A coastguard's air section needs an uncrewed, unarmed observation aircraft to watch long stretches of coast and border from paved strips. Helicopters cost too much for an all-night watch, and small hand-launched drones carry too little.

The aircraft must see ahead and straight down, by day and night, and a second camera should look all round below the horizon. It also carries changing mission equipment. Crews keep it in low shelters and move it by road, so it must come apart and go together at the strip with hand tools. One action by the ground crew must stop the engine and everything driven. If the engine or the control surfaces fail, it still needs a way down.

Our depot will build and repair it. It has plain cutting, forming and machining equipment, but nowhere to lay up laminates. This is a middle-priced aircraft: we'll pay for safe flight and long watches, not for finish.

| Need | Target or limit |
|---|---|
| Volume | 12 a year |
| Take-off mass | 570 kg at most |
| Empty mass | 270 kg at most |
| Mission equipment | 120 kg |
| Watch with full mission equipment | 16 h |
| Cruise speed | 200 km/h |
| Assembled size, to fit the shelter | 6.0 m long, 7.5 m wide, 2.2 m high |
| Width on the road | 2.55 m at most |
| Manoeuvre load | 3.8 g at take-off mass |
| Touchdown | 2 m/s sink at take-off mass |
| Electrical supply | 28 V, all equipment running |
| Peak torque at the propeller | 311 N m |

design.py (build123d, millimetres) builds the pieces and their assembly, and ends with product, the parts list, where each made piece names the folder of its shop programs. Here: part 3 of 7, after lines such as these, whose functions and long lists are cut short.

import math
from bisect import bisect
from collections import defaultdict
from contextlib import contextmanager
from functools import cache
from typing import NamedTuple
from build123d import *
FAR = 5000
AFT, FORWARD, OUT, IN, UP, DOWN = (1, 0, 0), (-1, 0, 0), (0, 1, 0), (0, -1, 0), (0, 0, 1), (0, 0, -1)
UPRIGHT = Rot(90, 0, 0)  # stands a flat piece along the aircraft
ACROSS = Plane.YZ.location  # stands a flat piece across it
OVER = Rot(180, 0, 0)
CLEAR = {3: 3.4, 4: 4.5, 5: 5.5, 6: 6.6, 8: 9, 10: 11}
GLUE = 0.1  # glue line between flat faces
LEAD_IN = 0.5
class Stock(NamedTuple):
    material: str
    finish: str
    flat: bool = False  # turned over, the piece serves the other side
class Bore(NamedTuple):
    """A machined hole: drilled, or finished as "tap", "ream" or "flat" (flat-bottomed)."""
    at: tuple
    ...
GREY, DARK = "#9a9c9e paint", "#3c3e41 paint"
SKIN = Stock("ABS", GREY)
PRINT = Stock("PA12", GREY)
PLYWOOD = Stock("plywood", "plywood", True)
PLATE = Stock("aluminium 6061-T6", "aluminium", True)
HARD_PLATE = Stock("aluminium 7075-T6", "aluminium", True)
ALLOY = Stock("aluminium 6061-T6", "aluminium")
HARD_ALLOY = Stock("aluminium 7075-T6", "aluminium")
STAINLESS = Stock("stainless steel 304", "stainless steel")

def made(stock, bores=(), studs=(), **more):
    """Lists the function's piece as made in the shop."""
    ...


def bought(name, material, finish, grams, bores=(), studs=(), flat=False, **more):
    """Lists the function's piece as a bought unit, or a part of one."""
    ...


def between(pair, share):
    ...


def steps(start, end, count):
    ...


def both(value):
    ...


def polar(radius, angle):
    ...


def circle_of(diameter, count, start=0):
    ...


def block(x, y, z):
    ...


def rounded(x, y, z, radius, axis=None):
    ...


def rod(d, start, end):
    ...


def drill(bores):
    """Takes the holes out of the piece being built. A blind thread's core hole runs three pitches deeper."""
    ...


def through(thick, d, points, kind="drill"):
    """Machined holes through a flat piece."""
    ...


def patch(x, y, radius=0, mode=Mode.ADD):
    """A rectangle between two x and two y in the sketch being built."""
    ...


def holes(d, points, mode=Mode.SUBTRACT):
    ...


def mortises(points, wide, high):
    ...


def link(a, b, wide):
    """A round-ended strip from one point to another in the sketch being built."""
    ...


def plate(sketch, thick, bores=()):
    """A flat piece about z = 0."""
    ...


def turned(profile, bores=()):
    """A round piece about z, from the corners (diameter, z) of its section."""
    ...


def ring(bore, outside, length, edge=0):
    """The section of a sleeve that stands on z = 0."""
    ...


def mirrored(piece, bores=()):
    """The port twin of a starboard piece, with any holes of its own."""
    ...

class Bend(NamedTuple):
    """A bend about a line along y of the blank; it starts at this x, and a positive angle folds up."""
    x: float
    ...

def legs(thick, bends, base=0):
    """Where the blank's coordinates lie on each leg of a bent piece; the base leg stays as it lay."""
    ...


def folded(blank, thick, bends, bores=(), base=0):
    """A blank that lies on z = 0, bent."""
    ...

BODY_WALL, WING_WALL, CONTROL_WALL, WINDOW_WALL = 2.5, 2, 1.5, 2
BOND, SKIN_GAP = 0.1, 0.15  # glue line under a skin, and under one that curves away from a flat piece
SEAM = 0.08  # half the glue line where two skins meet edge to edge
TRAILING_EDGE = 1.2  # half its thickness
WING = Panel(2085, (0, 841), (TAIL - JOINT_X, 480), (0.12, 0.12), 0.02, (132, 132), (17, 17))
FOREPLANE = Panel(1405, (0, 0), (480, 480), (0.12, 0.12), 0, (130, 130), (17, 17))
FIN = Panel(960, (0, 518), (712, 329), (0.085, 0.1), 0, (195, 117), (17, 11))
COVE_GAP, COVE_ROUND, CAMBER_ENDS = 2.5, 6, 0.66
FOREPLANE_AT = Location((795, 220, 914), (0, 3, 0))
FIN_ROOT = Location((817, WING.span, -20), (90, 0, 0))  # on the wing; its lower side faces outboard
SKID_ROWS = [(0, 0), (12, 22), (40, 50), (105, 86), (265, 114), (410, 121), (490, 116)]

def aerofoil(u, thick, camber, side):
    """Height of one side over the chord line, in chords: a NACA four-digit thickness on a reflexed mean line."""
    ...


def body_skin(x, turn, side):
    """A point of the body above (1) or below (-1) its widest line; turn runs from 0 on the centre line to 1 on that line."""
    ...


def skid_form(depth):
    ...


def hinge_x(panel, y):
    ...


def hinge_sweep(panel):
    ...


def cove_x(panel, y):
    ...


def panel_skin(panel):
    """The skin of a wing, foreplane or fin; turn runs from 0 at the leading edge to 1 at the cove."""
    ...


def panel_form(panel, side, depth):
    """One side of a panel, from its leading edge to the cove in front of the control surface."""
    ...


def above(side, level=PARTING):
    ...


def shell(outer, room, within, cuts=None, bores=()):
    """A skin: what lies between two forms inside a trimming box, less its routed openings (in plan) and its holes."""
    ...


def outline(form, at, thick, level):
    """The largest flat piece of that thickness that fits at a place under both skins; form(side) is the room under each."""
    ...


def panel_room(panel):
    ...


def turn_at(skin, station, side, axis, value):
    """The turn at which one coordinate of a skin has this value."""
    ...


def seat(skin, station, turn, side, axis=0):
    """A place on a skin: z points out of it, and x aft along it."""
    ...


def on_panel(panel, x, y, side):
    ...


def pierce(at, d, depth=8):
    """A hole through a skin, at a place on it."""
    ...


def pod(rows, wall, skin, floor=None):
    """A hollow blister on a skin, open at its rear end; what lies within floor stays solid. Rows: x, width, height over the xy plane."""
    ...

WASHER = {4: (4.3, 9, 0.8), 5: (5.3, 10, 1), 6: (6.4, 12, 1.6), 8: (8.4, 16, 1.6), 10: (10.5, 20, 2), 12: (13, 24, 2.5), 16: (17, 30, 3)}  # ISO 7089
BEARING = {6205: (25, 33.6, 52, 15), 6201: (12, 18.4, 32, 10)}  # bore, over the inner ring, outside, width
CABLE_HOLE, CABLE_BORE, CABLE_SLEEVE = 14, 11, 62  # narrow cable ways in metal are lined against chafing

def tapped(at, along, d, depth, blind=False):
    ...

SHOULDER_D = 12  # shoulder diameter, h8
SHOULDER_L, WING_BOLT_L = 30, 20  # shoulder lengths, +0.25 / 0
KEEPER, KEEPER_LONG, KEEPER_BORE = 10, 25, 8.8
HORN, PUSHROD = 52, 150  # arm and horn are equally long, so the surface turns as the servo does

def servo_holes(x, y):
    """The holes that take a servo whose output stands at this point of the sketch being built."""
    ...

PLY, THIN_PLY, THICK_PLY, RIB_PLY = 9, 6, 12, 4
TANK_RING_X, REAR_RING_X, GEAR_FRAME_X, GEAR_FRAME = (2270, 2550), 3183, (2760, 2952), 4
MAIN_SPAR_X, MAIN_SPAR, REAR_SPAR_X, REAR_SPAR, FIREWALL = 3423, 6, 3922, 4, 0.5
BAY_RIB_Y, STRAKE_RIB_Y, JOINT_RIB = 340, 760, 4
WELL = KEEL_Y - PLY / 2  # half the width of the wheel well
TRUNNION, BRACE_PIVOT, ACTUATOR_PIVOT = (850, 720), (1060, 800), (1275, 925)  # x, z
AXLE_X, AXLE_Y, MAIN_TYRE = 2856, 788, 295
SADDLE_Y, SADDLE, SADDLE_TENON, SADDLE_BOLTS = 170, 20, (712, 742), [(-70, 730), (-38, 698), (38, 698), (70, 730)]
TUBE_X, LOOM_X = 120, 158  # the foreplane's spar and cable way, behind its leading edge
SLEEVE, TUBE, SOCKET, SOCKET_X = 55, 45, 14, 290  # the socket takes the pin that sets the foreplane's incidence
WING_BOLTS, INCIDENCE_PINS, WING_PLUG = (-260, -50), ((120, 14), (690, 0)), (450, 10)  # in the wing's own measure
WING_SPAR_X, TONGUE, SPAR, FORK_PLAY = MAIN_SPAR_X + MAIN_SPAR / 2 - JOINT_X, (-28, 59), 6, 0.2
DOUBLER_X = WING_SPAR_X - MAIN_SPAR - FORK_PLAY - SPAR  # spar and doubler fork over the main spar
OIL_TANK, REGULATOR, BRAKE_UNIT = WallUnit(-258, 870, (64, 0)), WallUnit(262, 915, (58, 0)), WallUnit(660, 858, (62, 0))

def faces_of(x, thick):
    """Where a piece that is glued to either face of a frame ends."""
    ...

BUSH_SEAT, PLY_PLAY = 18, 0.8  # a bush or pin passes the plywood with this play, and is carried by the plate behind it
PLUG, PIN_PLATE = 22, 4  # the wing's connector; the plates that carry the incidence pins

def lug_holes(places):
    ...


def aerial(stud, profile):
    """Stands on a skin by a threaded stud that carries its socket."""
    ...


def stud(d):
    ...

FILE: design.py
@bought("rod aerial 200 mm, M4 stud", "steel", "black paint", 20, studs=stud(4))
def make_rod_aerial():
    return aerial(4, [(8, 0), (8, 8), (3, 12), (3, 75), (8, 80), (7, 204)])


@bought("UHF whip aerial 270 mm, M8 stud with socket", "steel", "black paint", 60, studs=stud(8))
def make_front_whip():
    return aerial(8, [(18, 0), (15, 25), (8, 85), (3, 95), (2, 270)])


@bought("VHF whip aerial 560 mm, M8 stud with socket", "steel", "black paint", 90, studs=stud(8))
def make_rear_whip():
    return aerial(8, [(20, 0), (16, 30), (10, 95), (4, 110), (2.5, 560)])


@bought("satellite navigation aerial 110 mm, 5 V 40 mA, M8 stud with socket", "plastic", "white plastic", 180, studs=stud(8))
def make_navigation_aerial():
    return aerial(8, [(60, 0), (112, 1), (112, 7), (96, 16), (50, 21)])


# ---------------------------------------------------------------- control surfaces
LONG_BAY, SHORT_BAY, RUDDER_BAY = 780, 450, 885
BRACKET, HINGE_GAP, PIN = 3, 5.2, 6  # bush flanges locate each surface at one bracket, and it floats at the others
PIN_HEAD, PIN_BEYOND = (8, 2), 8  # a screw plug behind the head keeps each pin in
HORN_THICK = HINGE_GAP - 2 * GLUE
CONTROL = WING.radius[0], FOREPLANE.control[0]  # radius of the nose, and chord behind the hinge
CONTROL_TUBE, RUDDER_TUBE = (12, 42), (8, 24)  # diameter, distance behind the hinge
BUSH_HOLE = 8


def hinge_at(panel, y):
    """x points aft, square to the hinge, and y outward along it."""
    return Location((hinge_x(panel, y), y, 0), (0, 0, -hinge_sweep(panel)))


def stations(*bays):
    return [sum(bays[:k]) + k * HINGE_GAP for k in range(len(bays) + 1)]


WING_HINGE_AT, FOREPLANE_HINGE_AT, FIN_HINGE_AT = hinge_at(WING, 30), hinge_at(FOREPLANE, 163), hinge_at(FIN, 45)
WING_HINGES = stations(LONG_BAY + WASHER[PIN][2], LONG_BAY, SHORT_BAY)
FOREPLANE_HINGES, FIN_HINGES = stations(LONG_BAY, SHORT_BAY), stations(RUDDER_BAY)


def flank(radius, chord):
    """The angle at which the straight flank leaves the round nose."""
    return math.degrees(math.atan2(TRAILING_EDGE, chord) + math.acos(radius / math.hypot(chord, TRAILING_EDGE)))


def control_section(radius, chord, depth=0):
    angle, radius = flank(radius, chord), radius - depth
    (c, s), (x, z) = polar(1, angle), polar(radius, angle)
    end = (radius - TRAILING_EDGE * s) / c
    with BuildSketch() as section:
        with BuildLine():
            ThreePointArc((x, z), (-radius, 0), (x, -z))
            Polyline((x, -z), (end, -TRAILING_EDGE), (end, TRAILING_EDGE), (x, z))
        make_face()
    return section.sketch


def control_form(size, start, end, depth):
    """The upper half of a control surface; size(y) is its radius and chord."""
    rings = []
    for y in (start - 10 - depth, end + 10 + depth):
        angle, radius, tail, floor = flank(*size(y)), size(y)[0] - depth, size(y)[1] + 3 + depth, -10 - depth
        c, s = polar(1, angle)
        nose = [(x, y, z) for x, z in (polar(radius, a) for a in (180, 130, angle))]
        rest = [nose[2], (tail, y, (radius - tail * c) / s), (tail + 1, y, floor), (-radius - 0.5, y, floor), nose[0]]
        rings.append(Wire([Edge.make_three_point_arc(*nose), *Wire.make_polygon(rest, close=False).edges()]))
    return Solid.make_loft(rings, ruled=True)


def bay_form(length, depth):
    return control_form(lambda y: CONTROL, *both(length / 2), depth)


def bay_skin(length):
    return shell(bay_form(length, 0), bay_form(length, CONTROL_WALL), block((-FAR, CONTROL[1]), both(length / 2), above(1, 0)))


@made(SKIN)
def make_long_control_skin():
    return bay_skin(LONG_BAY)


@made(SKIN)
def make_short_control_skin():
    return bay_skin(SHORT_BAY)


def control_rib(size, tube):
    with BuildSketch() as rib:
        add(control_section(*size, CONTROL_WALL + BOND))
        holes(BUSH_HOLE, [(0, 0)])
        holes(tube[0] + GLUE, [(tube[1], 0)])
    return plate(rib.sketch, THIN_PLY)


HORN_HOLE = through(HORN_THICK, 5, [(0, -HORN)])


def joiner(size, tube, horn):
    """Fills the gap behind a hinge bracket, and is keyed to the surface by its tube."""
    with BuildSketch() as part:
        add(control_section(*size))
        patch((9.5, FAR), both(FAR), mode=Mode.INTERSECT)
        if horn:
            link((19, -14), (0, -HORN), 16)
            Polygon((19, -10), (48, -10), (4, -HORN), align=None)
        holes(tube[0] + GLUE, [(tube[1], 0)])
    return plate(part.sketch, HORN_THICK, HORN_HOLE if horn else ())


@made(PLYWOOD._replace(finish=GREY))
def make_control_rib():
    return control_rib(CONTROL, CONTROL_TUBE)


@made(PLATE._replace(finish=DARK))
def make_control_horn():
    return joiner(CONTROL, CONTROL_TUBE, True)


@made(PLATE._replace(finish=GREY))
def make_control_joiner():
    return joiner(CONTROL, CONTROL_TUBE, False)


def tube(outside, wall, length, bores=()):
    return turned(ring(outside - 2 * wall, outside, length), bores)


TUBE_WALL = 1
FLAP_TUBE, LONG_TUBE, RUDDER_TUBE_LONG = LONG_BAY + 5, LONG_BAY + SHORT_BAY + 5, RUDDER_BAY + 10


@made(ALLOY)
def make_flap_tube():
    return tube(CONTROL_TUBE[0], TUBE_WALL, FLAP_TUBE)


@made(ALLOY)
def make_long_control_tube():
    return tube(CONTROL_TUBE[0], TUBE_WALL, LONG_TUBE)


@made(ALLOY)
def make_rudder_tube():
    return tube(RUDDER_TUBE[0], TUBE_WALL, RUDDER_TUBE_LONG)


def hinge_pin(hinges):
    """Its head lies under z = 0."""
    (head, high), end = PIN_HEAD, round(hinges[-1] + BRACKET + PIN_BEYOND)
    return turned([(0, -high), (head, -high), (head, 0), (PIN, 0), (PIN, end - LEAD_IN), (PIN - 2 * LEAD_IN, end), (0, end)])


@made(STAINLESS)
def make_wing_hinge_pin():
    return hinge_pin(WING_HINGES)


@made(STAINLESS)
def make_elevator_hinge_pin():
    return hinge_pin(FOREPLANE_HINGES)


@made(STAINLESS)
def make_rudder_hinge_pin():
    return hinge_pin(FIN_HINGES)


def rudder_size(along):
    share = (FIN_HINGE_AT * Pos(0, along, 0)).position.Y / FIN.span
    return between(FIN.radius, share), between(FIN.control, share)


RUDDER_ENDS = HINGE_GAP / 2, HINGE_GAP / 2 + RUDDER_BAY


def rudder_form(depth):
    return control_form(rudder_size, *RUDDER_ENDS, depth)


def rudder_cuts():
    """Trims the trailing edge, which slants to the hinge."""
    edge = [(rudder_size(y)[1], y) for y in (RUDDER_ENDS[0] - 20, RUDDER_ENDS[1] + 20)]
    with BuildSketch() as cuts:
        Polygon(*edge, *[(edge[0][0] + 20, y) for _, y in reversed(edge)], align=None)
    return cuts.sketch


@made(SKIN)
def make_left_rudder_skin():
    return shell(rudder_form(0), rudder_form(CONTROL_WALL), block(both(FAR), RUDDER_ENDS, above(1, 0)), rudder_cuts())


@made(SKIN)
def make_right_rudder_skin():
    return mirrored(make_left_rudder_skin())


@made(PLYWOOD)
def make_lower_rudder_rib():
    return control_rib(rudder_size(RUDDER_ENDS[0] + THIN_PLY), RUDDER_TUBE)


@made(PLYWOOD)
def make_upper_rudder_rib():
    return control_rib(rudder_size(RUDDER_ENDS[1]), RUDDER_TUBE)


@made(PLATE._replace(finish=DARK))
def make_rudder_horn():
    return joiner(rudder_size(0), RUDDER_TUBE, True)


@made(PLATE._replace(finish=GREY))
def make_rudder_joiner():
    return joiner(rudder_size(FIN_HINGES[1]), RUDDER_TUBE, False)


def control_block(sections, plan, at, depth=0):
    """A length of control section, cut to a plan that is given in its panel's measure. Sections: y, radius, chord."""
    rings = [control_section(radius, chord, depth).face().outer_wire().moved(Pos(0, y, 0) * UPRIGHT) for y, radius, chord in sections]
    with BuildSketch() as outline_in_plan:
        Polygon(*plan, align=None)
        if depth:
            offset(amount=-depth, kind=Kind.INTERSECTION)
    with BuildPart() as part:
        add(Solid.make_loft(rings, ruled=True))
        extrude(outline_in_plan.sketch.moved(at.inverse()), FAR, both=True, mode=Mode.INTERSECT)
    return part.part


def pin_way(d=KEEPER_BORE, y=both(FAR)):
    """A bore on a hinge's axis."""
    return rod(d, *[(0, end, 0) for end in y])


def keeper_way(way, start):
    """The bore through which a hinge pin is drawn out; from its start on, the keeper forms its thread in it."""
    return [pin_way(), pin_way(KEEPER + 1, (way * (start + KEEPER_LONG + 3), way * FAR))]


KEEPER_AT = BRACKET / 2 + PIN_HEAD[1] + 0.3  # from the middle of the bracket


RUDDER_FOOT = [(480, 200), (480, 2), (500, 2), (500, -111), (575, -108), (690, -45), (740, 0), (740, 200)]


@made(PRINT._replace(flat=True))
def make_rudder_foot():
    sections = [(-HINGE_GAP / 2, *rudder_size(-HINGE_GAP / 2)), (-170, 9, rudder_size(-170)[1])]
    with BuildPart() as foot:
        add(control_block(sections, RUDDER_FOOT, FIN_HINGE_AT))
        add(control_block(sections, RUDDER_FOOT, FIN_HINGE_AT, 2.5), mode=Mode.SUBTRACT)
        add(pin_way(y=(-2 * PIN_BEYOND, 0)), mode=Mode.SUBTRACT)
    return foot.part


@made(PRINT._replace(flat=True))
def make_rudder_tip():
    with BuildPart() as tip:
        add(control_block([(y, *rudder_size(y)) for y in (FIN_HINGES[1] + HINGE_GAP / 2, FIN_HINGES[1] + 90)], [(0, 0), (FAR, 0), (FAR, FIN.span), (0, FIN.span)], FIN_HINGE_AT))
        add(keeper_way(1, FIN_HINGES[1] + KEEPER_AT), mode=Mode.SUBTRACT)
    return tip.part


def fixed_edge(ends, plan, at, bores):
    """The piece of trailing edge beside a control surface; its front is glued to the cove."""
    front = -CONTROL[0] - COVE_GAP + GLUE
    with BuildPart() as edge:
        add(control_block([(y, *CONTROL) for y in ends], plan, at))
        within = plate(Sketch([Face(Wire.make_polygon(plan))]).moved(at.inverse()), FAR)
        add(block((front + 0.8, 0), ends, both(CONTROL[0] - 0.5)) & within)
        add(block((front, front + 1), ends, both(CONTROL[0] / 2)) & within)
        add(bores, mode=Mode.SUBTRACT)
    return edge.part


def fin_face(x, z):
    """The y in the wing's measure of the fin's inner face."""
    up = z - FIN_ROOT.position.Z
    nose, chord, thick = (between(pair, up / FIN.span) for pair in (FIN.nose, FIN.chord, FIN.thick))
    u = max(x - FIN_ROOT.position.X - nose, 0) / chord
    return WING.span - chord * aerofoil(u, thick, 0, 1) - TRAILING_EDGE * u


def body_face(x, z):
    """The y in the foreplane's measure of the body's side."""
    point = (FOREPLANE_AT * Pos(x, 0, z)).position
    return body_skin(point.X, turn_at(body_skin, point.X, 1, 2, point.Z), 1)[1] - point.Y


ROOT_EDGE_END = WING.chord[0] - 10  # the wedge beside the flap ends where it is still 2 wide


@made(PRINT._replace(flat=True))
def make_wing_root_edge():
    return fixed_edge((-40, -HINGE_GAP), [(0, 0), (ROOT_EDGE_END, 0), (ROOT_EDGE_END, FAR), (0, FAR)], WING_HINGE_AT, keeper_way(-1, KEEPER_AT))


@made(PRINT._replace(flat=True))
def make_wing_tip_edge():
    ends = [(x, fin_face(x, 0) - 1.5) for x in (1150, 1330)]
    return fixed_edge((WING_HINGES[-1] + BRACKET / 2 + GLUE, WING_HINGES[-1] + 100), [(1150, 0), (1330, 0), *reversed(ends)], WING_HINGE_AT, [pin_way()])


@made(PRINT._replace(flat=True))
def make_foreplane_root_edge():
    ends = [(x, body_face(x, -CONTROL[0]) + 0.6) for x in (320, 490)]
    return fixed_edge((-130, -BRACKET / 2 - GLUE), [*ends, (490, FAR), (320, FAR)], FOREPLANE_HINGE_AT, keeper_way(-1, KEEPER_AT))


# ---------------------------------------------------------------- spars and ribs of wing and fin
SPAR_BEND, SPAR_SWEEP = 40, 20
WING_BENDS = [Bend(20, SPAR_SWEEP, SPAR_BEND), Bend(1985, -SPAR_SWEEP, SPAR_BEND)]
WING_SPAR_AT = Pos(WING_SPAR_X, 0, 0) * ACROSS
WING_LEGS = [WING_SPAR_AT * leg for leg in legs(SPAR, WING_BENDS)]
TIP_TONGUE, TIP_BOLTS, TIP_END = (-14, 31), (1942, 2028), 2048
SPAR_WINDOWS = [(between((420, 1860), t), between((14, 8), t), round(between((46, 28), t))) for t in steps(0, 1, 18)]  # along the blank, up, diameter
FIN_BEND, FIN_TENON = Bend(56, 28, SPAR_BEND), 24
FIN_SPAR_AT = Pos((WING_LEGS[2] * Pos(0, 0, SPAR)).position.X - FIN_ROOT.position.X, 0, 0) * ACROSS
FIN_LEG = FIN_SPAR_AT * legs(SPAR, [FIN_BEND])[1]
TIP_BOLT_POINTS = [Vector(WING_LEGS[2].position.X, y, sum(TIP_TONGUE) / 2) for y in TIP_BOLTS]
# The doubler bends sooner than the spar, and so closes on it; they are bonded face to face, and bolted against peeling
DOUBLER_BEND = Bend(WING_BENDS[0].x + SPAR * math.tan(math.radians(SPAR_SWEEP / 2)) - (MAIN_SPAR + FORK_PLAY - GLUE / polar(1, SPAR_SWEEP)[0]) / math.tan(math.radians(SPAR_SWEEP)), SPAR_SWEEP, SPAR_BEND)
DOUBLER_AT, DOUBLER_END, DOUBLER_BOLTS = Pos(DOUBLER_X, 0, 0) * ACROSS, (640, 860), [(x, z) for x in (70, 300, 620) for z in (40, -22)]
DOUBLER_LEG = DOUBLER_AT * legs(SPAR, [DOUBLER_BEND])[1]
# A box tube is bonded behind the web from root to fin: it steadies the web, and holds the fin against twisting and rocking
BOX, BOX_WALL, BOX_FROM, BOX_LONG, BOX_NUT = (60, 30), 1.5, 45, 2198, 8
BOX_Z, BOX_BACK = TIP_TONGUE[0] + BOX[1] / 2, SPAR + GLUE + BOX[0]
BOX_AT = WING_LEGS[1] * Pos(BOX_FROM, BOX_Z, BOX_BACK - BOX[0] / 2)
BOX_BOLTS, BOX_WAYS = [(BOX_LONG - 14, -BOX[1] / 2, z) for z in both(16)], (14, 18)  # the windows through which cables go forward
BOX_HOLES = [Bore(at, OUT, CLEAR[6], BOX_WALL) for at in BOX_BOLTS] + [Bore((SPAR_WINDOWS[k][0] - BOX_FROM, 0, BOX[0] / 2), DOWN, CABLE_HOLE, BOX[0]) for k in BOX_WAYS]


def spar_holes(spar_at, points, d):
    here = spar_at.inverse()
    return [Bore(tuple((here * Pos(p)).position), UP, d, SPAR, "ream") for p in points]


WING_SPAR_HOLES = spar_holes(WING_SPAR_AT, [(WING_SPAR_X, y, sum(TONGUE) / 2) for y in WING_BOLTS], SHOULDER_D) + spar_holes(WING_SPAR_AT, TIP_BOLT_POINTS, 8)
DOUBLER_HOLES = spar_holes(DOUBLER_AT, [(DOUBLER_X, y, sum(TONGUE) / 2) for y in WING_BOLTS], SHOULDER_D)
FIN_SPAR_HOLES = spar_holes(FIN_ROOT * FIN_SPAR_AT, [p + (SPAR, 0, 0) for p in TIP_BOLT_POINTS], 8)


def wing_spar_blank():
    start, end = WING_BENDS[0].x + 25, WING_BENDS[1].x - 10
    with BuildSketch() as blank:
        add(outline(panel_room(WING), WING_LEGS[1] * Pos(0, 0, SPAR / 2), SPAR, 0))
        patch((start, end), both(FAR), mode=Mode.INTERSECT)
        patch((WING_BOLTS[0] - 30, start + 20), TONGUE, 12)
        patch((end - 20, TIP_END - WING_LEGS[2].position.Y), TIP_TONGUE, 8)
        for x, z, d in SPAR_WINDOWS:
            holes(d, [(x, z)])
        holes(CLEAR[6], DOUBLER_BOLTS)
    return blank.sketch


@made(HARD_ALLOY)
def make_starboard_wing_spar():
    return folded(wing_spar_blank(), SPAR, WING_BENDS, WING_SPAR_HOLES)


@made(HARD_ALLOY)
def make_port_wing_spar():
    return mirrored(make_starboard_wing_spar())


def spar_doubler_blank():
    start, shift = DOUBLER_BEND.x + 32, (DOUBLER_LEG.inverse() * WING_LEGS[1]).position.X
    taper, end = (x + shift for x in DOUBLER_END)
    with BuildSketch() as blank:
        add(outline(panel_room(WING), DOUBLER_LEG * Pos(0, 0, SPAR / 2), SPAR, 0))
        Polygon((start, -40), (taper, -40), (end, -18), (end, 42), (taper, 66), (start, 80), align=None, mode=Mode.INTERSECT)
        patch((WING_BOLTS[0] - 30, start + 20), TONGUE, 12)
        for x, z, d in SPAR_WINDOWS[:6]:
            holes(d, [(x + shift, z)])
        holes(CLEAR[6], [(x + shift, z) for x, z in DOUBLER_BOLTS])
    return blank.sketch


@made(HARD_ALLOY)
def make_starboard_spar_doubler():
    return folded(spar_doubler_blank(), SPAR, [DOUBLER_BEND], DOUBLER_HOLES)


@made(HARD_ALLOY)
def make_port_spar_doubler():
    return mirrored(make_starboard_spar_doubler())


@made(PLATE)
def make_torque_tube():
    with BuildPart() as box:
        with BuildSketch(Plane.YZ):
            Rectangle(BOX[1], BOX[0])
            Rectangle(BOX[1] - 2 * BOX_WALL, BOX[0] - 2 * BOX_WALL, mode=Mode.SUBTRACT)
        extrude(amount=BOX_LONG)
        drill(BOX_HOLES)
    return box.part


FIN_NUT_HOLES = through(BOX_NUT, 6, [(0, z) for *_, z in BOX_BOLTS], "tap")


@made(HARD_PLATE, FIN_NUT_HOLES)
def make_fin_nut_plate():
    with BuildSketch() as part:
        RectangleRounded(26, BOX[0] - 2 * BOX_WALL - 1, 3)
    return plate(part.sketch, BOX_NUT, FIN_NUT_HOLES)


def fin_spar_blank():
    start, foot = FIN_BEND.x + 32, [z - FIN_ROOT.position.Z for z in TIP_TONGUE]
    with BuildSketch() as blank:
        add(outline(panel_room(FIN), FIN_LEG * Pos(0, 0, SPAR / 2), SPAR, 0))
        patch((start, 900), both(FAR), mode=Mode.INTERSECT)
        patch((foot[0], start + 20), both(24), 8)
        patch(foot, (0, WING.span - TIP_BOLTS[0] + 18), 8)
        patch((0, foot[1]), both(FIN_TENON / 2))
        for k, x in enumerate(steps(220, 860, 12)):
            holes(round(between((26, 20), k / 12)), [(x, 0)])
    return blank.sketch


@made(HARD_ALLOY)
def make_starboard_fin_spar():
    return folded(fin_spar_blank(), SPAR, [FIN_BEND], FIN_SPAR_HOLES)


@made(HARD_ALLOY)
def make_port_fin_spar():
    return mirrored(make_starboard_fin_spar())

def crossing(at, leg, depth):
    """The x at which a place's x axis meets a spar's leg, at that depth in its thickness."""
    face = Plane(leg * Pos(0, 0, depth))
    return (face.origin - at.position).dot(face.z_dir) / at.x_axis.direction.dot(face.z_dir)


def rib_at(y):
    return Pos(0, y, 0) * UPRIGHT


def rib(panel, y, thick, x=(0, FAR)):
    add(outline(panel_room(panel), rib_at(y), thick, 0))
    patch(x, both(FAR), mode=Mode.INTERSECT)


def rib_holes(panel, y, xs, share=0.55):
    """Lightening holes on the mean line, which also pass the cables."""
    for x in xs:
        low, high = (on_panel(panel, x, y, side).position.Z for side in both(1))
        holes(round(share * (high - low)), [(x, (low + high) / 2)])


REAR_STRIP = 8, 18  # spruce in front of each cove
STRIP_X = -CONTROL[0] - COVE_GAP - WING_WALL - 0.27 - REAR_STRIP[0] / 2
ROOT_RIB = 6  # of wing and fin
ROOT_RIB_Y, WING_NOSE_RIBS, WING_RIBS = ROOT_RIB / 2, (560, 1120, 1680), (450, 1240)
FOREPLANE_RIBS, FIN_RIB_Y = (85, 420, 690, 1180), 500
FOREPLANE_PIN, FOREPLANE_PIN_Y = 10, (10, 170)


def before_strip(panel, y):
    return cove_x(panel, y - RIB_PLY / 2) - WING_WALL - REAR_STRIP[0] - 0.8


def wing_loom(y):
    """The x of the cable way behind the wing's spar."""
    return between((WING_PLUG[0], 1115), y / WING.span)


def behind_box(at, thick):
    return crossing(at * Pos(0, thick / 2, 0), WING_LEGS[1], BOX_BACK) + GLUE


def box_notch(end):
    patch((-FAR, end), [BOX_Z + z for z in both(BOX[1] / 2 + GLUE)], mode=Mode.SUBTRACT)


def wing_nose_rib(y):
    end = crossing(Pos(0, y - RIB_PLY / 2, 0), DOUBLER_LEG if y < DOUBLER_END[1] else WING_LEGS[1], 0) - GLUE
    with BuildSketch() as part:
        rib(WING, y, RIB_PLY, (0, end))
        rib_holes(WING, y, (end - 50, end - 115))
    return plate(part.sketch, RIB_PLY)


def wing_rib(y):
    start = crossing(Pos(0, y + RIB_PLY / 2, 0), WING_LEGS[1], SPAR) + GLUE
    with BuildSketch() as part:
        rib(WING, y, RIB_PLY, (start, before_strip(WING, y)))
        box_notch(behind_box(Pos(0, y, 0), RIB_PLY))
        rib_holes(WING, y, [wing_loom(y) + x for x in (0, 58, 112)])
    return plate(part.sketch, RIB_PLY)


ROOT_RIB_HOLES = through(ROOT_RIB, 10.1, INCIDENCE_PINS, "ream")
TONGUE_ROOM = 0.3  # above and below the fork, beyond the glue line; filled with epoxy


@made(HARD_PLATE)
def make_wing_root_rib():
    """Goes over the fork, and takes the twist from the bend in the spar to the two pins."""
    with BuildSketch() as part:
        rib(WING, ROOT_RIB_Y, ROOT_RIB)
        mortises([((DOUBLER_X + WING_SPAR_X + SPAR) / 2, sum(TONGUE) / 2)], WING_SPAR_X + SPAR - DOUBLER_X, TONGUE[1] - TONGUE[0] + 2 * TONGUE_ROOM)
        holes(PLUG + 2 * GLUE, [WING_PLUG])
        rib_holes(WING, ROOT_RIB_Y, (62, 172, 240, 342, 405, 500, 558, 608, 652), 0.52)
    return plate(part.sketch, ROOT_RIB, ROOT_RIB_HOLES)


@made(PLYWOOD)
def make_inner_nose_rib():
    return wing_nose_rib(WING_NOSE_RIBS[0])


@made(PLYWOOD)
def make_middle_nose_rib():
    return wing_nose_rib(WING_NOSE_RIBS[1])


@made(PLYWOOD)
def make_outer_nose_rib():
    return wing_nose_rib(WING_NOSE_RIBS[2])


@made(PLYWOOD)
def make_inner_wing_rib():
    return wing_rib(WING_RIBS[0])


@made(PLYWOOD)
def make_outer_wing_rib():
    return wing_rib(WING_RIBS[1])


@made(PLYWOOD)
def make_foreplane_rib():
    y = FOREPLANE_RIBS[0]
    with BuildSketch() as part:
        rib(FOREPLANE, y, RIB_PLY, (0, before_strip(FOREPLANE, y)))
        holes(TUBE + 2 * GLUE, [(TUBE_X, 0)])
        holes(14, [(LOOM_X, 0)])
        holes(FOREPLANE_PIN + 2 * GLUE, [(SOCKET_X, 0)])
        rib_holes(FOREPLANE, y, (55, 205, 255))
    return plate(part.sketch, RIB_PLY)


FIN_BOLTS = [(FIN_ROOT.inverse() * BOX_AT * Pos(at)).position for at in BOX_BOLTS]
FIN_ROOT_HOLES = through(ROOT_RIB, 6.1, [(p.X, p.Z) for p in FIN_BOLTS])


@made(HARD_PLATE)
def make_fin_root_rib():
    """Ties the fin's spar and skins to the end of the torque tube."""
    with BuildSketch() as part:
        rib(FIN, ROOT_RIB_Y, ROOT_RIB)
        mortises([(FIN_SPAR_AT.position.X + SPAR / 2, 0)], SPAR, FIN_TENON)
        rib_holes(FIN, ROOT_RIB_Y, (60, 110, 200, 330, 375, 418, 458))
    return plate(part.sketch, ROOT_RIB, FIN_ROOT_HOLES)


@made(PLYWOOD)
def make_fin_rib():
    start = crossing(Pos(0, FIN_RIB_Y + RIB_PLY / 2, 0), FIN_LEG, SPAR) + GLUE
    with BuildSketch() as part:
        rib(FIN, FIN_RIB_Y, RIB_PLY, (start, FAR))
        rib_holes(FIN, FIN_RIB_Y, (start + 50, start + 110))
    return plate(part.sketch, RIB_PLY)


@made(PLYWOOD._replace(finish=GREY))
def make_fin_top_rib():
    with BuildSketch() as part:
        rib(FIN, FIN.span - RIB_PLY / 2, RIB_PLY)
    return plate(part.sketch, RIB_PLY)


PIN_HOLE = through(BRACKET, PIN + 0.1, [(0, 0)])


def hinge_rib(panel, at, front, servo=False, ways=(), notch=None):
    """A rib square to the hinge, whose tail passes the cove and carries the pin. Ways: x, z, diameter."""
    with BuildSketch() as part:
        add(outline(panel_room(panel), at * UPRIGHT, BRACKET, 0))
        patch((front, 0), both(FAR), mode=Mode.INTERSECT)
        link((-40, 0), (0, 0), 14)
        if notch:
            box_notch(notch)
        if servo:
            servo_holes(-PUSHROD, 0)
        for x, z, d in ways:
            holes(d, [(x, z)])
    return plate(part.sketch, BRACKET, PIN_HOLE)


def wing_hinge_rib(k, servo, ways):
    at = WING_HINGE_AT * Pos(0, WING_HINGES[k], 0)
    return hinge_rib(WING, at, crossing(at * Pos(0, BRACKET / 2, 0), WING_LEGS[1], SPAR) + GLUE, servo, ways, behind_box(at, BRACKET))


FLAP_WAY, AILERON_WAY, OUTER_WAY, TIP_WAY, FIN_WAY = (-322, 7, 52), (-244, 3, 40), (-130, 1, 32), (-52, 0, CABLE_HOLE), (-225, 0, 28)


@made(PLATE)
def make_flap_servo_rib():
    return wing_hinge_rib(0, True, [(-378, 10, 40), FLAP_WAY, (-255, 3, 48)])


@made(PLATE)
def make_aileron_servo_rib():
    return wing_hinge_rib(1, True, [AILERON_WAY, (-198, 1, 30)])


@made(PLATE)
def make_outer_hinge_rib():
    return wing_hinge_rib(2, False, [OUTER_WAY, (-85, 0, 26)])


@made(PLATE)
def make_tip_hinge_rib():
    at = WING_HINGE_AT * Pos(0, WING_HINGES[3], 0)
    return hinge_rib(WING, at, -145, ways=[TIP_WAY], notch=behind_box(at, BRACKET))


@made(PLATE)
def make_foreplane_hinge_rib():
    hinge = FOREPLANE_HINGE_AT.position.X
    return hinge_rib(FOREPLANE, FOREPLANE_HINGE_AT, -FAR, True, [(TUBE_X - hinge, 0, TUBE + 2 * GLUE), (LOOM_X - hinge, 0, CABLE_HOLE), (60 - hinge, 0, 28), (SOCKET_X - hinge, 0, FOREPLANE_PIN + 2 * GLUE)])


@made(PLATE)
def make_rudder_servo_rib():
    return hinge_rib(FIN, FIN_HINGE_AT, crossing(FIN_HINGE_AT * Pos(0, BRACKET / 2, 0), FIN_LEG, SPAR) + GLUE, True, [FIN_WAY, (-280, 0, 30)])


@made(PLATE)
def make_upper_fin_hinge_rib():
    return hinge_rib(FIN, FIN_HINGE_AT * Pos(0, FIN_HINGES[1], 0), -140)


def rear_strip(bay):
    with BuildPart() as strip:
        Box(REAR_STRIP[0], bay + HINGE_GAP - BRACKET - 2 * GLUE, REAR_STRIP[1])
    return strip.part


@made(Stock("spruce", "spruce"))
def make_long_rear_strip():
    return rear_strip(LONG_BAY)


@made(Stock("spruce", "spruce"))
def make_short_rear_strip():
    return rear_strip(SHORT_BAY)


SLEEVE_LONG, SLEEVE_WALL, TUBE_WALL_THICK, TUBE_FROM, TUBE_LONG, LOCK_Y = 460, 4.9, 2.4, 2, 1623, 140
SPAR_LINER, SPAR_LINER_WALL, SPAR_LINER_LONG, SOCKET_WALL, SOCKET_LONG = 40, 5, 720, 1.9, 192
SLEEVE_HOLES = [Bore((-SLEEVE / 2, 0, SLEEVE_LONG / 2 + y), AFT, CLEAR[6], SLEEVE_WALL + 1) for y in both(LOCK_Y)]
TUBE_HOLE = [Bore((-TUBE / 2, 0, LOCK_Y - TUBE_FROM), AFT, CLEAR[6], TUBE_WALL_THICK + 1)]
SPAR_LINER_HOLE = [tapped((-SPAR_LINER / 2, 0, LOCK_Y - TUBE_FROM), AFT, 6, SPAR_LINER_WALL + 0.5)]


@made(HARD_ALLOY)
def make_spar_sleeve():
    return tube(SLEEVE, SLEEVE_WALL, SLEEVE_LONG, SLEEVE_HOLES)


@made(HARD_ALLOY)
def make_foreplane_spar():
    return tube(TUBE, TUBE_WALL_THICK, TUBE_LONG, TUBE_HOLE)


@made(HARD_ALLOY, SPAR_LINER_HOLE)
def make_foreplane_spar_liner():
    """Doubles the spar where it bends most."""
    return tube(SPAR_LINER, SPAR_LINER_WALL, SPAR_LINER_LONG, SPAR_LINER_HOLE)


@made(HARD_ALLOY)
def make_foreplane_pin():
    return turned(shaft_section(FOREPLANE_PIN, (FOREPLANE_PIN_Y[1] - FOREPLANE_PIN_Y[0]) / 2))


@made(ALLOY)
def make_foreplane_pin_socket():
    return tube(SOCKET, SOCKET_WALL, SOCKET_LONG)


WING_CONNECTOR = "blind-mate circular connector pair, 12 ways of 13 A and one coaxial"


@bought(WING_CONNECTOR + ", socket", "aluminium", "black anodised aluminium", 35)
def make_wing_socket():
    return turned([(0, -30), (18, -30), (18, -9), (30, -9), (30, -JOINT_RIB), (PLUG, -JOINT_RIB), (PLUG, 0), (15, 0), (15, -12), (0, -12)])


@bought(WING_CONNECTOR + ", plug", "aluminium", "black anodised aluminium", 30)
def make_wing_plug():
    return turned([(0, -12), (14, -12), (14, 0), (PLUG, 0), (PLUG, ROOT_RIB), (30, ROOT_RIB), (30, 9), (18, 9), (18, 22), (0, 22)])


# ---------------------------------------------------------------- skins of wing, foreplane and fin
NOTCH, FIT = 2.2, 1.5  # radius in routed notches; gap where a skin meets another's face
AERIAL_AT, LAMP_AT = on_panel(WING, 787, 1504, 1), on_panel(WING, 862, 2030, -1)
FIN_LOOM = (316, 24)
UPPER_WING_HOLES, LOWER_WING_HOLES = [pierce(AERIAL_AT, CLEAR[8])], [pierce(LAMP_AT, CLEAR[4])]
INNER_FIN_HOLES = [pierce(on_panel(FIN, *FIN_LOOM, 1), 16)]


def hinge_cuts(panel, at, hinges, arms):
    """A notch in the cove for each hinge rib, and a slot for each servo arm, in the sketch being built."""
    for along in hinges:
        radius = between(panel.radius, (at * Pos(0, along, 0)).position.Y / panel.span)
        with Locations(at * Pos(0, along, 0)):
            patch((-radius - COVE_GAP - WING_WALL - 3, 0), both(BRACKET / 2 + 1), NOTCH)
    for along in arms:
        with Locations(at * Pos(0, along, 0)):
            patch([x - PUSHROD for x in both(28)], (-20, -10), NOTCH)


SERVO_BAY, SERVO_LUGS, SERVO_GAP, SERVO_ROUND = ((-200, -70), (-30, 125)), (-178.5, -100), 0.5, 8  # from the hinge at a servo's rib
SERVO_BAYS = {
    "flap": (WING, WING_HINGE_AT),
    "aileron": (WING, WING_HINGE_AT * Pos(0, WING_HINGES[1], 0)),
    "elevator": (FOREPLANE, FOREPLANE_HINGE_AT * Pos(0, FOREPLANE_HINGES[1], 0)),
    "rudder": (FIN, FIN_HINGE_AT),
}


def servo_openings(*names):
    for name in names:
        with Locations(SERVO_BAYS[name][1]):
            patch(*[(low - SERVO_GAP, high + SERVO_GAP) for low, high in SERVO_BAY], SERVO_ROUND + SERVO_GAP)


def servo_lugs(name):
    """Places on the inner and the outer edge of a servo's hatch, with x pointing away from it."""
    panel, at = SERVO_BAYS[name]
    spots = [(at * Pos(x, y, 0)).position for x, y in zip(SERVO_LUGS, SERVO_BAY[1])]

    def ruled(y, turn, side):
        return tuple(between(pair, y / panel.span) for pair in zip(*[panel_skin(panel)(end, turn, side) for end in (0, panel.span)]))

    return [seat(ruled, spot.Y, turn_at(ruled, spot.Y, 1, 0, spot.X), 1, axis=1) * Rot(0, 0, turn - hinge_sweep(panel)) for spot, turn in zip(spots, both(90))]


def servo_hatch(name):
    panel, at = SERVO_BAYS[name]
    return shell(panel_form(panel, 1, 0), panel_form(panel, 1, WING_WALL), rounded(*SERVO_BAY, (0, 100), SERVO_ROUND, Axis.Z).moved(at), bores=lug_holes(servo_lugs(name)))


@made(PRINT)
def make_starboard_flap_hatch():
    return servo_hatch("flap")


@made(PRINT)
def make_port_flap_hatch():
    return mirrored(make_starboard_flap_hatch())


@made(PRINT)
def make_starboard_aileron_hatch():
    return servo_hatch("aileron")


@made(PRINT)
def make_port_aileron_hatch():
    return mirrored(make_starboard_aileron_hatch())


@made(PRINT)
def make_starboard_elevator_hatch():
    return servo_hatch("elevator")


@made(PRINT)
def make_port_elevator_hatch():
    return mirrored(make_starboard_elevator_hatch())


@made(PRINT)
def make_starboard_rudder_hatch():
    return servo_hatch("rudder")


@made(PRINT)
def make_port_rudder_hatch():
    return mirrored(make_starboard_rudder_hatch())


def trim(panel, y, side, face, way):
    """Cuts a panel's end to the face that it meets there, in the sketch being built."""
    points = [(*panel_skin(panel)(y, turn, side), 0.7 * (1 - turn**6)) for turn in steps(0, 0.97, 16)]
    edge = [(x, way * min(way * face(x, h) for h in (z, share * z)) - way * FIT) for x, _, z, share in points]
    edge.append((points[-1][0] + 60, edge[-1][1] + (edge[-1][1] - edge[-2][1]) * 60 / (edge[-1][0] - edge[-2][0])))
    with BuildSketch() as end:
        with BuildLine():
            Spline(edge)
            Polyline(edge[0], (edge[0][0] - 30, edge[0][1]), (edge[0][0] - 30, y + way * 90), (edge[-1][0], y + way * 90), edge[-1])
        make_face()
    add(end.sketch)


def wing_cuts(side):
    with BuildSketch() as cuts:
        hinge_cuts(WING, WING_HINGE_AT, WING_HINGES, WING_HINGES[:2] if side < 0 else ())
        trim(WING, WING.span - 14, side, fin_face, 1)
        if side > 0:
            servo_openings("flap", "aileron")
    return cuts.sketch


def foreplane_cuts(side):
    with BuildSketch() as cuts:
        hinge_cuts(FOREPLANE, FOREPLANE_HINGE_AT, FOREPLANE_HINGES, FOREPLANE_HINGES[1:2] if side < 0 else ())
        trim(FOREPLANE, 40, side, body_face, -1)
        if side > 0:
            servo_openings("elevator")
    return cuts.sketch


def fin_cuts(side):
    with BuildSketch() as cuts:
        hinge_cuts(FIN, FIN_HINGE_AT, FIN_HINGES, FIN_HINGES[:1] if side < 0 else ())
        if side > 0:
            patch([FIN_SPAR_AT.position.X + x for x in (-1, SPAR + 1)], (-20, TIP_TONGUE[1] - FIN_ROOT.position.Z + 2.5), NOTCH)
            faces = [crossing(Pos(0, WING.span - y, 0), WING_LEGS[1], depth) - FIN_ROOT.position.X for y, depth in ((32, SPAR - 1), (26, BOX_BACK + 1))]
            patch(faces, (-20, BOX_Z + BOX[1] / 2 - FIN_ROOT.position.Z + 1.5), NOTCH)
            servo_openings("rudder")
    return cuts.sketch


def panel_shell(panel, side, cuts, bores=()):
    return shell(panel_form(panel, side, 0), panel_form(panel, side, WING_WALL), block(both(FAR), (0, panel.span), above(side, 0)), cuts, bores)


@made(SKIN)
def make_starboard_upper_wing_skin():
    return panel_shell(WING, 1, wing_cuts(1), UPPER_WING_HOLES)


@made(SKIN)
def make_port_upper_wing_skin():
    return mirrored(make_starboard_upper_wing_skin())


@made(SKIN)
def make_starboard_lower_wing_skin():
    return panel_shell(WING, -1, wing_cuts(-1), LOWER_WING_HOLES)


@made(SKIN)
def make_port_lower_wing_skin():
    return mirrored(make_starboard_lower_wing_skin())


@made(SKIN)
def make_starboard_upper_foreplane_skin():
    return panel_shell(FOREPLANE, 1, foreplane_cuts(1))


@made(SKIN)
def make_port_upper_foreplane_skin():
    return mirrored(make_starboard_upper_foreplane_skin())


@made(SKIN)
def make_starboard_lower_foreplane_skin():
    return panel_shell(FOREPLANE, -1, foreplane_cuts(-1))


@made(SKIN)
def make_port_lower_foreplane_skin():
    return mirrored(make_starboard_lower_foreplane_skin())


@made(SKIN)
def make_starboard_inner_fin_skin():
    return panel_shell(FIN, 1, fin_cuts(1), INNER_FIN_HOLES)


@made(SKIN)
def make_port_inner_fin_skin():
    return mirrored(make_starboard_inner_fin_skin())


@made(SKIN)
def make_starboard_outer_fin_skin():
    return panel_shell(FIN, -1, fin_cuts(-1))


@made(SKIN)
def make_port_outer_fin_skin():
    return mirrored(make_starboard_outer_fin_skin())


@made(SKIN)
def make_fin_skid():
    return shell(skid_form(0), skid_form(WING_WALL), block((-5, SKID_ROWS[-1][0]), both(FAR), (2 * SEAM, FAR)))


FIN_COVERS, COVER = (((105, 290), (4, 40)), ((290.4, 485), (16, 50))), 3


def fin_cover(x, y):
    return shell(panel_form(FIN, -1, -BOND - COVER), panel_form(FIN, -1, -BOND), block(x, y, (-FAR, 0)))


@made(PRINT._replace(finish=DARK))
def make_starboard_front_fin_cover():
    return fin_cover(*FIN_COVERS[0])


@made(PRINT._replace(finish=DARK))
def make_port_front_fin_cover():
    return mirrored(make_starboard_front_fin_cover())


@made(PRINT._replace(finish=DARK))
def make_starboard_rear_fin_cover():
    return fin_cover(*FIN_COVERS[1])


@made(PRINT._replace(finish=DARK))
def make_port_rear_fin_cover():
    return mirrored(make_starboard_rear_fin_cover())


FAIRING_ROWS, FAIRING_WALL = [(-236, 22, 31), (-212, 32, 54), (-180, 38, 67), (-100, 38, 68), (-26, 38, 67)], 2.6


def fairing_at(k):
    return WING_HINGE_AT * Pos(0, WING_HINGES[k] - 7.5, 0) * OVER


@made(PRINT._replace(finish=DARK))
def make_starboard_flap_fairing():
    return pod(FAIRING_ROWS, FAIRING_WALL, panel_form(WING, -1, -BOND).moved(fairing_at(0).inverse()))


@made(PRINT._replace(finish=DARK))
def make_port_flap_fairing():
    return mirrored(make_starboard_flap_fairing())


@made(PRINT._replace(finish=DARK))
def make_starboard_aileron_fairing():
    return pod(FAIRING_ROWS, FAIRING_WALL, panel_form(WING, -1, -BOND).moved(fairing_at(1).inverse()))


@made(PRINT._replace(finish=DARK))
def make_port_aileron_fairing():
    return mirrored(make_starboard_aileron_fairing())


TIP_WIDE, TIP_SPLIT, TIP_WALL = 55, 240, 2.5


def foreplane_tip(x):
    """A length of the rounded tip, which is printed in two."""
    chord = FOREPLANE.chord[1]

    def form(start, end, depth):
        rings = []
        for s in steps(math.sqrt(start), math.sqrt(end), 16):
            thick = chord * aerofoil(s * s / chord, FOREPLANE.thick[1], 0, 1) + TRAILING_EDGE * s * s / chord
            rings.append(Wire.make_ellipse(TIP_WIDE * math.tanh(s / 9) - depth, thick - depth, Plane.YZ.offset(s * s)))
        return Solid.make_loft(rings)

    return shell(form(0.3, chord, 0), form(6, chord - 60, TIP_WALL), block(x, (GLUE, FAR), both(FAR)))


@made(PRINT._replace(flat=True))
def make_foreplane_tip_front():
    return foreplane_tip((-1, TIP_SPLIT - SEAM))


@made(PRINT._replace(flat=True))
def make_foreplane_tip_rear():
    return foreplane_tip((TIP_SPLIT + SEAM, FAR))


@bought("data link patch aerial 70 mm, M8 stud with socket", "plastic", DARK, 70, studs=stud(8))
def make_wing_aerial():
    return aerial(8, [(40, 0), (72, 0.6), (72, 6), (58, 14), (24, 18)])


@bought("LED position lamp 28 V 3 W, M4 stud", "plastic", "#3c3e41 plastic", 30, studs=stud(4))
def make_position_lamp():
    return aerial(4, [(12, 0), (14, 8), (26, 16), (26, 26), (14, 35)])


# ---------------------------------------------------------------- wheels
VALVE, VALVE_NOTCH = 7, (10, 4)  # the tube's bent valve, and the notch for it in each half


class Wheel(NamedTuple):
    tyre: float
    wide: float  # of the tyre
    seat: float
    flange: float
    half: float  # width of one half of the hub
    floor: float  # thickness of its web
    bearing: int
    bolt: int
    recess: tuple  # diameters of the bearing's boss and of the inside of the rim

    def bolts(self, start=0):
        return circle_of(sum(self.recess) / 2, 3, start)

    def pilot(self):
        return BEARING[self.bearing][2] - 6

    def gap(self):
        """Between the bearings, which lie at the hub's outer faces."""
        return 2 * (self.half - BEARING[self.bearing][3])

    def hub_section(self):
        step, outside = self.half - 6, BEARING[self.bearing][2] - 0.02  # an N7 seat
        return [(self.pilot(), 0), (self.seat - 1, 0), (self.seat, 0.5), (self.seat, step), (self.flange - 2, step + 2), (self.flange, step + 3), (self.flange, self.half - 1), (self.flange - 2, self.half),
                (outside + 1, self.half), (outside, self.half - LEAD_IN), (outside, self.gap() / 2), (self.pilot(), self.gap() / 2)]

    def hub_holes(self):
        return [Bore((x, y, 0), UP, d, self.floor) for d, start in ((CLEAR[self.bolt], 0), (2 * self.bolt + 2, 60)) for x, y in self.bolts(start)]

    def hub(self):
        with BuildPart() as half:
            add(turned(self.hub_section(), self.hub_holes()))
            add(turned(ring(*self.recess, self.half)).moved(Pos(0, 0, self.floor)), mode=Mode.SUBTRACT)
            add(block((-FAR, -sum(self.recess) / 4), both(VALVE_NOTCH[0] / 2), (0, VALVE_NOTCH[1])), mode=Mode.SUBTRACT)  # leads the valve to a hole in the web
        return half.part

    def pilot_ring(self):
        """Lies in the bores of both halves, and keeps their bearing seats in line."""
        return ring(self.pilot() - 4, self.pilot() - 0.03, self.gap() - 0.2, LEAD_IN)

    def rubber(self):
        step, crown, side = self.half - 6.1, self.tyre / 2, self.wide / 2
        bead, lip = self.seat / 2, self.flange / 2
        with BuildPart() as tyre:
            with BuildSketch(Plane.XZ):
                with BuildLine():
                    Polyline((bead, 0), (bead, step), (lip - 1, step + 2), (lip + 1, step + 3))
                    Spline((lip + 1, step + 3), (between((lip, crown), 0.45), side), (crown - 0.22 * side, 0.68 * side), (crown, 0.12 * side), tangents=((0.5, 1), (0, -1)))
                    Line((crown, 0.12 * side), (crown, 0))
                    mirror(about=Plane.XZ)
                make_face()
                with Locations(*[(crown, side * y) for y in (-0.45, -0.2, 0.2, 0.45)]):
                    Rectangle(0.3 * side, 0.07 * side, mode=Mode.SUBTRACT)
            revolve(axis=Axis.Z)
            x = -sum(self.recess) / 4
            add([rod(VALVE, (-bead - 2, 0, 0), (x, 0, 0)), rod(VALVE + 1, (x, 0, -VALVE_NOTCH[1]), (x, 0, self.half - 4))])
        return tyre.part


MAIN_WHEEL, NOSE_WHEEL = Wheel(MAIN_TYRE, 100, 102, 125, 42, 10, 6205, 6, (62, 92)), Wheel(210, 65, 76, 96, 29, 8, 6201, 5, (40, 68))
WHEEL_AT = Location((AXLE_X, AXLE_Y, MAIN_TYRE / 2), (-90, 0, 0))  # z points outboard


@made(ALLOY._replace(finish="dark grey anodised aluminium"))
def make_main_wheel_half():
    return MAIN_WHEEL.hub()


@made(ALLOY)
def make_nose_wheel_half():
    return NOSE_WHEEL.hub()


@made(ALLOY)
def make_main_pilot_ring():
    return turned(MAIN_WHEEL.pilot_ring())


@made(ALLOY)
def make_nose_pilot_ring():
    return turned(NOSE_WHEEL.pilot_ring())


@bought("aircraft tyre 11x4.00-4, 8 ply, with tube and bent valve, 300 kg", "rubber", "black rubber", 1700)
def make_main_tyre():
    return MAIN_WHEEL.rubber()


@bought("aircraft tyre 210 x 65 on 3 inch, 6 ply, with tube and bent valve, 150 kg", "rubber", "black rubber", 650)
def make_nose_tyre():
    return NOSE_WHEEL.rubber()


def bearing_spacer(wheel):
    bore, over, *_ = BEARING[wheel.bearing]
    return ring(bore + 0.5, round(over - 1), wheel.gap(), 0.3)


@made(ALLOY)
def make_main_bearing_spacer():
    return turned(bearing_spacer(MAIN_WHEEL))


@made(ALLOY)
def make_nose_bearing_spacer():
    return turned(bearing_spacer(NOSE_WHEEL))


# ---------------------------------------------------------------- main gear
ARCH, ARCH_TOP, ARCH_FLAT, ARCH_RADIUS, ARCH_WIDE, ARCH_FOOT, ARCH_ROUND = 30, 662, 220, 442, (130, 68), 105, 25
ARCH_EDGE = 1  # chamfer on the long edges
ARCH_AT = Pos(AXLE_X, 0, ARCH_TOP)
LEG_FACE = ARCH_FLAT + ARCH_RADIUS + ARCH - AXLE_Y  # along the axle, from the middle of the wheel
TORQUE_PLATE, AXLE_FLANGE, AXLE_BOLTS = 4, 8, circle_of(46, 4, 45)
DISC, DISC_THICK, DISC_CARRIER = 170, 6, (MAIN_WHEEL.recess[0] + 0.1, 89, 60)  # the carrier is piloted on the hub's boss
CALLIPER_SCREWS, CLAMP_BOLTS, CLAMP, PAD = [(78, y) for y in both(16)], both(76), 10, 3
ARCH_HOLES = [Bore((x, side * (AXLE_Y + LEG_FACE), MAIN_TYRE / 2 + z - ARCH_TOP), (0, -side, 0), CLEAR[6], ARCH) for side in both(1) for x, z in AXLE_BOLTS]


def arch_section(wide):
    with BuildSketch() as section:
        Rectangle(wide, ARCH)
        chamfer(section.vertices(), ARCH_EDGE)
    return section.face()


@made(HARD_ALLOY._replace(finish="#c9c49a paint"))
def make_main_arch():
    centre, foot = -ARCH - ARCH_RADIUS, ARCH_FOOT - ARCH_TOP
    sections = [(Location((0, ARCH_FLAT, centre), (-angle, 0, 0)) * Pos(0, 0, ARCH_RADIUS + ARCH / 2) * UPRIGHT, between(ARCH_WIDE, angle / 90)) for angle in steps(0, 90, 12)]
    curve = Solid.make_loft([arch_section(wide).outer_wire().moved(at) for at, wide in sections])
    leg = block(both(ARCH_WIDE[1] / 2), (AXLE_Y + LEG_FACE - ARCH, AXLE_Y + LEG_FACE), (foot, centre))
    with BuildPart() as arch:
        extrude(arch_section(ARCH_WIDE[1]).moved(Pos(0, AXLE_Y + LEG_FACE - ARCH / 2, foot)), centre - foot, dir=UP)
        add(leg.fillet(ARCH_ROUND, leg.edges().filter_by(Axis.Y).group_by(Axis.Z)[0]), mode=Mode.INTERSECT)
        add(curve)
        mirror(about=Plane.XZ)
        extrude(arch_section(ARCH_WIDE[0]).moved(Pos(0, 0, -ARCH / 2) * UPRIGHT), ARCH_FLAT, both=True)
        drill(ARCH_HOLES)
    return arch.part


SADDLE_FOOT = ARCH_TOP + PAD
SADDLE_HOLES = [tapped((x, SADDLE_FOOT, 0), OUT, 10, 22, blind=True) for x in CLAMP_BOLTS] + through(SADDLE, 8, SADDLE_BOLTS, "tap")


@made(PLATE, SADDLE_HOLES)
def make_gear_saddle():
    """Bolted to a lower longeron, and tenoned into the front gear frame."""
    front, rear = faces_of(GEAR_FRAME_X[0], GEAR_FRAME)[1] - AXLE_X, faces_of(GEAR_FRAME_X[1], THICK_PLY)[0] - AXLE_X
    with BuildSketch() as saddle:
        patch(both(rear - 4), (SADDLE_FOOT, SADDLE_TENON[1]))
        patch((front, rear), (SADDLE_TENON[0] - 20, SADDLE_TENON[1] + 4))
        patch((front - GEAR_FRAME - 1, 0), SADDLE_TENON)
        holes(32, [(0, 708)])
    return plate(saddle.sketch, SADDLE, SADDLE_HOLES)


@made(HARD_PLATE._replace(finish=GREY))
def make_arch_clamp():
    with BuildSketch() as clamp:
        link(*[(x, 0) for x in CLAMP_BOLTS], 36)
        holes(CLEAR[10], [(x, 0) for x in CLAMP_BOLTS])
    return plate(clamp.sketch, CLAMP)


@made(Stock("rubber", "black rubber", True))
def make_arch_pad():
    with BuildSketch() as pad:
        RectangleRounded(ARCH_WIDE[0], 32, 3)
    return plate(pad.sketch, PAD)


SHAFT_STEEL = Stock("alloy steel 42CrMo4", "zinc steel")  # bought toughened
SLIDING = 0.02  # off a shaft that slides into a bearing
AXLE_FROM, AXLE_END, AXLE_RELIEF = LEG_FACE + TORQUE_PLATE, 67, 3.15
AXLE_HOLES = [tapped((x, y, AXLE_FROM), UP, 6, AXLE_FLANGE) for x, y in AXLE_BOLTS]
AXLE_THREAD = [tapped((0, 0, AXLE_END), DOWN, 16, AXLE_END - MAIN_WHEEL.half - AXLE_RELIEF + 0.2)]


def axle_section():
    seat, flange, end, journal = MAIN_WHEEL.half, AXLE_FROM + AXLE_FLANGE, MAIN_WHEEL.half - 0.2, BEARING[MAIN_WHEEL.bearing][0] - SLIDING
    return [(0, AXLE_FROM), (63, AXLE_FROM), (64, AXLE_FROM + 0.5), (64, flange - 0.5), (63, flange), (35, flange), (31, flange + 2), (31, -seat), (journal, -seat), (journal, end - LEAD_IN), (journal - 1, end),
            (13, end), (13, end + AXLE_RELIEF), (16, end + AXLE_RELIEF), (16, AXLE_END - 1.5), (13, AXLE_END), (0, AXLE_END)]


@made(SHAFT_STEEL, AXLE_HOLES, AXLE_THREAD)
def make_main_axle():
    return turned(axle_section(), AXLE_HOLES)


@made(HARD_PLATE)
def make_torque_plate():
    with BuildSketch() as part:
        patch((-30, 90), both(28), 12)
        holes(CLEAR[6], AXLE_BOLTS + CALLIPER_SCREWS)
    return plate(part.sketch, TORQUE_PLATE)


DISC_SCREWS = MAIN_WHEEL.bolts(60)
CARRIER_HOLES = [tapped((x, y, 0), UP, 6, 15, blind=True) for x, y in DISC_SCREWS] + [tapped((x, y, DISC_CARRIER[2]), DOWN, 6, 16, blind=True) for x, y in MAIN_WHEEL.bolts()]


@made(Stock("stainless steel 420", "stainless steel", True))
def make_brake_disc():
    with BuildSketch() as disc:
        Circle(DISC / 2)
        holes(DISC_CARRIER[0], [(0, 0)])
        holes(6.2, DISC_SCREWS)
    return plate(disc.sketch, DISC_THICK)


@made(ALLOY, CARRIER_HOLES)
def make_disc_carrier():
    return turned(ring(*DISC_CARRIER, LEAD_IN), CARRIER_HOLES)


DISC_Z = -MAIN_WHEEL.floor - DISC_CARRIER[2] - DISC_THICK / 2
CALLIPER_HOLES = [tapped((x, y, AXLE_FROM), UP, 6, 9) for x, y in CALLIPER_SCREWS]
CALLIPER_PORT = (84, -36, AXLE_FROM + 7)


@bought("hydraulic disc brake calliper, two 25 mm pistons, for a 170 x 6 disc, 150 N m", "aluminium", "black anodised aluminium", 300, CALLIPER_HOLES)
def make_brake_calliper():
    with BuildPart() as calliper:
        add(rounded((58, 100), both(28), (AXLE_FROM, DISC_Z + 13), 8, Axis.Z))
        add(rod(10, CALLIPER_PORT, (CALLIPER_PORT[0], -CALLIPER_PORT[1], CALLIPER_PORT[2])))
        add(rod(DISC + 4, *[(0, 0, DISC_Z + z) for z in both(DISC_THICK / 2 + 0.3)]), mode=Mode.SUBTRACT)
        drill(CALLIPER_HOLES)
    return calliper.part


BRAKE_UNIT_PORT, BRAKE_UNIT_SOCKET = (28, -52, 0), (52, 0, 0)


@bought("electro-hydraulic brake unit 28 V 3 A: servo, master cylinder and reservoir, 70 bar, CAN", "aluminium", "black anodised aluminium", 620)
def make_brake_unit():
    with BuildPart() as unit:
        add([BRAKE_UNIT.foot(), rounded((0, 46), both(46), both(20), 4, Axis.X), rod(26, BRAKE_UNIT_PORT, (BRAKE_UNIT_PORT[0], 0, 0))])
        add([rod(26, (22, 0, 0), (22, 0, 44)), rod(12, BRAKE_UNIT_SOCKET, (20, 0, 0))])
    return unit.part


# ---------------------------------------------------------------- nose gear, measured from the trunnion
TRUNNION_AT = Pos(TRUNNION[0], 0, TRUNNION[1])
PLAY = 0.2  # end play of a pivot
BLOCK_HIGH, BLOCK_HALF, GEAR_PLATE, SPACER_Y = 50, WELL - 3 - PLAY, 8, 50
LEG, LEG_NECK, LEG_SEAT, LEG_FOOT, LEG_BORE, STEM, STEM_BORE, STEM_SEAT = 45, 42, 40, -364, 31, 30, 18, 30.03
LEG_TOP = BLOCK_HIGH / 2 + 6  # proud of the trunnion block, for the circlip that takes the brace's downward pull
STEM_BUSH, STEM_END = (34, 25), 2.1  # its seat in the leg; its flange with the end play
COLLAR, LUG_THICK, LUG_X, PIVOT = 24, 8, 42, 10
BRACE_Z, CAMERA_Z = -100, -273
DAMPER_TOP = (LUG_X, LEG_FOOT - STEM_END - COLLAR / 2)
FORK_Z, FORK_AXLE, FORK_DAMPER, FORK_TRAVEL, FORK_HALF, FORK = -532, (126, -83), (90, 44), 15, 38, 6
STEM_TOP, STEM_FOOT, STEM_GROOVE = 42, FORK_Z + 16, LEG_TOP + STEM_END
KNUCKLE, KNUCKLE_TOP, KNUCKLE_BOLT, STEM_COLLAR = 42, 56, 36, 44
SPINDLE, CROSS_SHAFT, BRACE_SHAFT = 12, 20, 25
SPACER_PLAY = 0.5  # on each side of crank and actuator, between their sawn spacers
SPACER_FROM = LUG_THICK / 2 + SPACER_PLAY


def trunnion_holes():
    sunk = SHOULDER_L - (WELL + PLY + GEAR_PLATE + PLAY - BLOCK_HALF)
    ends = [(Bore((0, side * BLOCK_HALF, 0), (0, -side, 0), 12, sunk, "flat"), tapped((0, side * (BLOCK_HALF - sunk), 0), (0, -side, 0), 10, 19, blind=True)) for side in both(1)]
    return [bore for end in ends for bore in end] + [tapped((0, y, BLOCK_HIGH / 2), DOWN, 6, 13, blind=True) for y in both(SPACER_Y)]


@made(HARD_ALLOY, trunnion_holes())
def make_trunnion_block():
    with BuildSketch() as plan:
        Circle(31)
        Rectangle(30, 2 * BLOCK_HALF)
        fillet(plan.vertices().filter_by_position(Axis.Y, -31, 31), 12)
        holes(LEG_SEAT, [(0, 0)])
    return plate(plan.sketch, BLOCK_HIGH, trunnion_holes())


TRUNNION_PLATE_HOLES = through(GEAR_PLATE, BUSH_SEAT, [(0, 0)], "ream")


@made(HARD_PLATE)
def make_trunnion_plate():
    with BuildSketch() as part:
        patch((-36, 56), both(55), 20)
    return plate(part.sketch, GEAR_PLATE, TRUNNION_PLATE_HOLES)
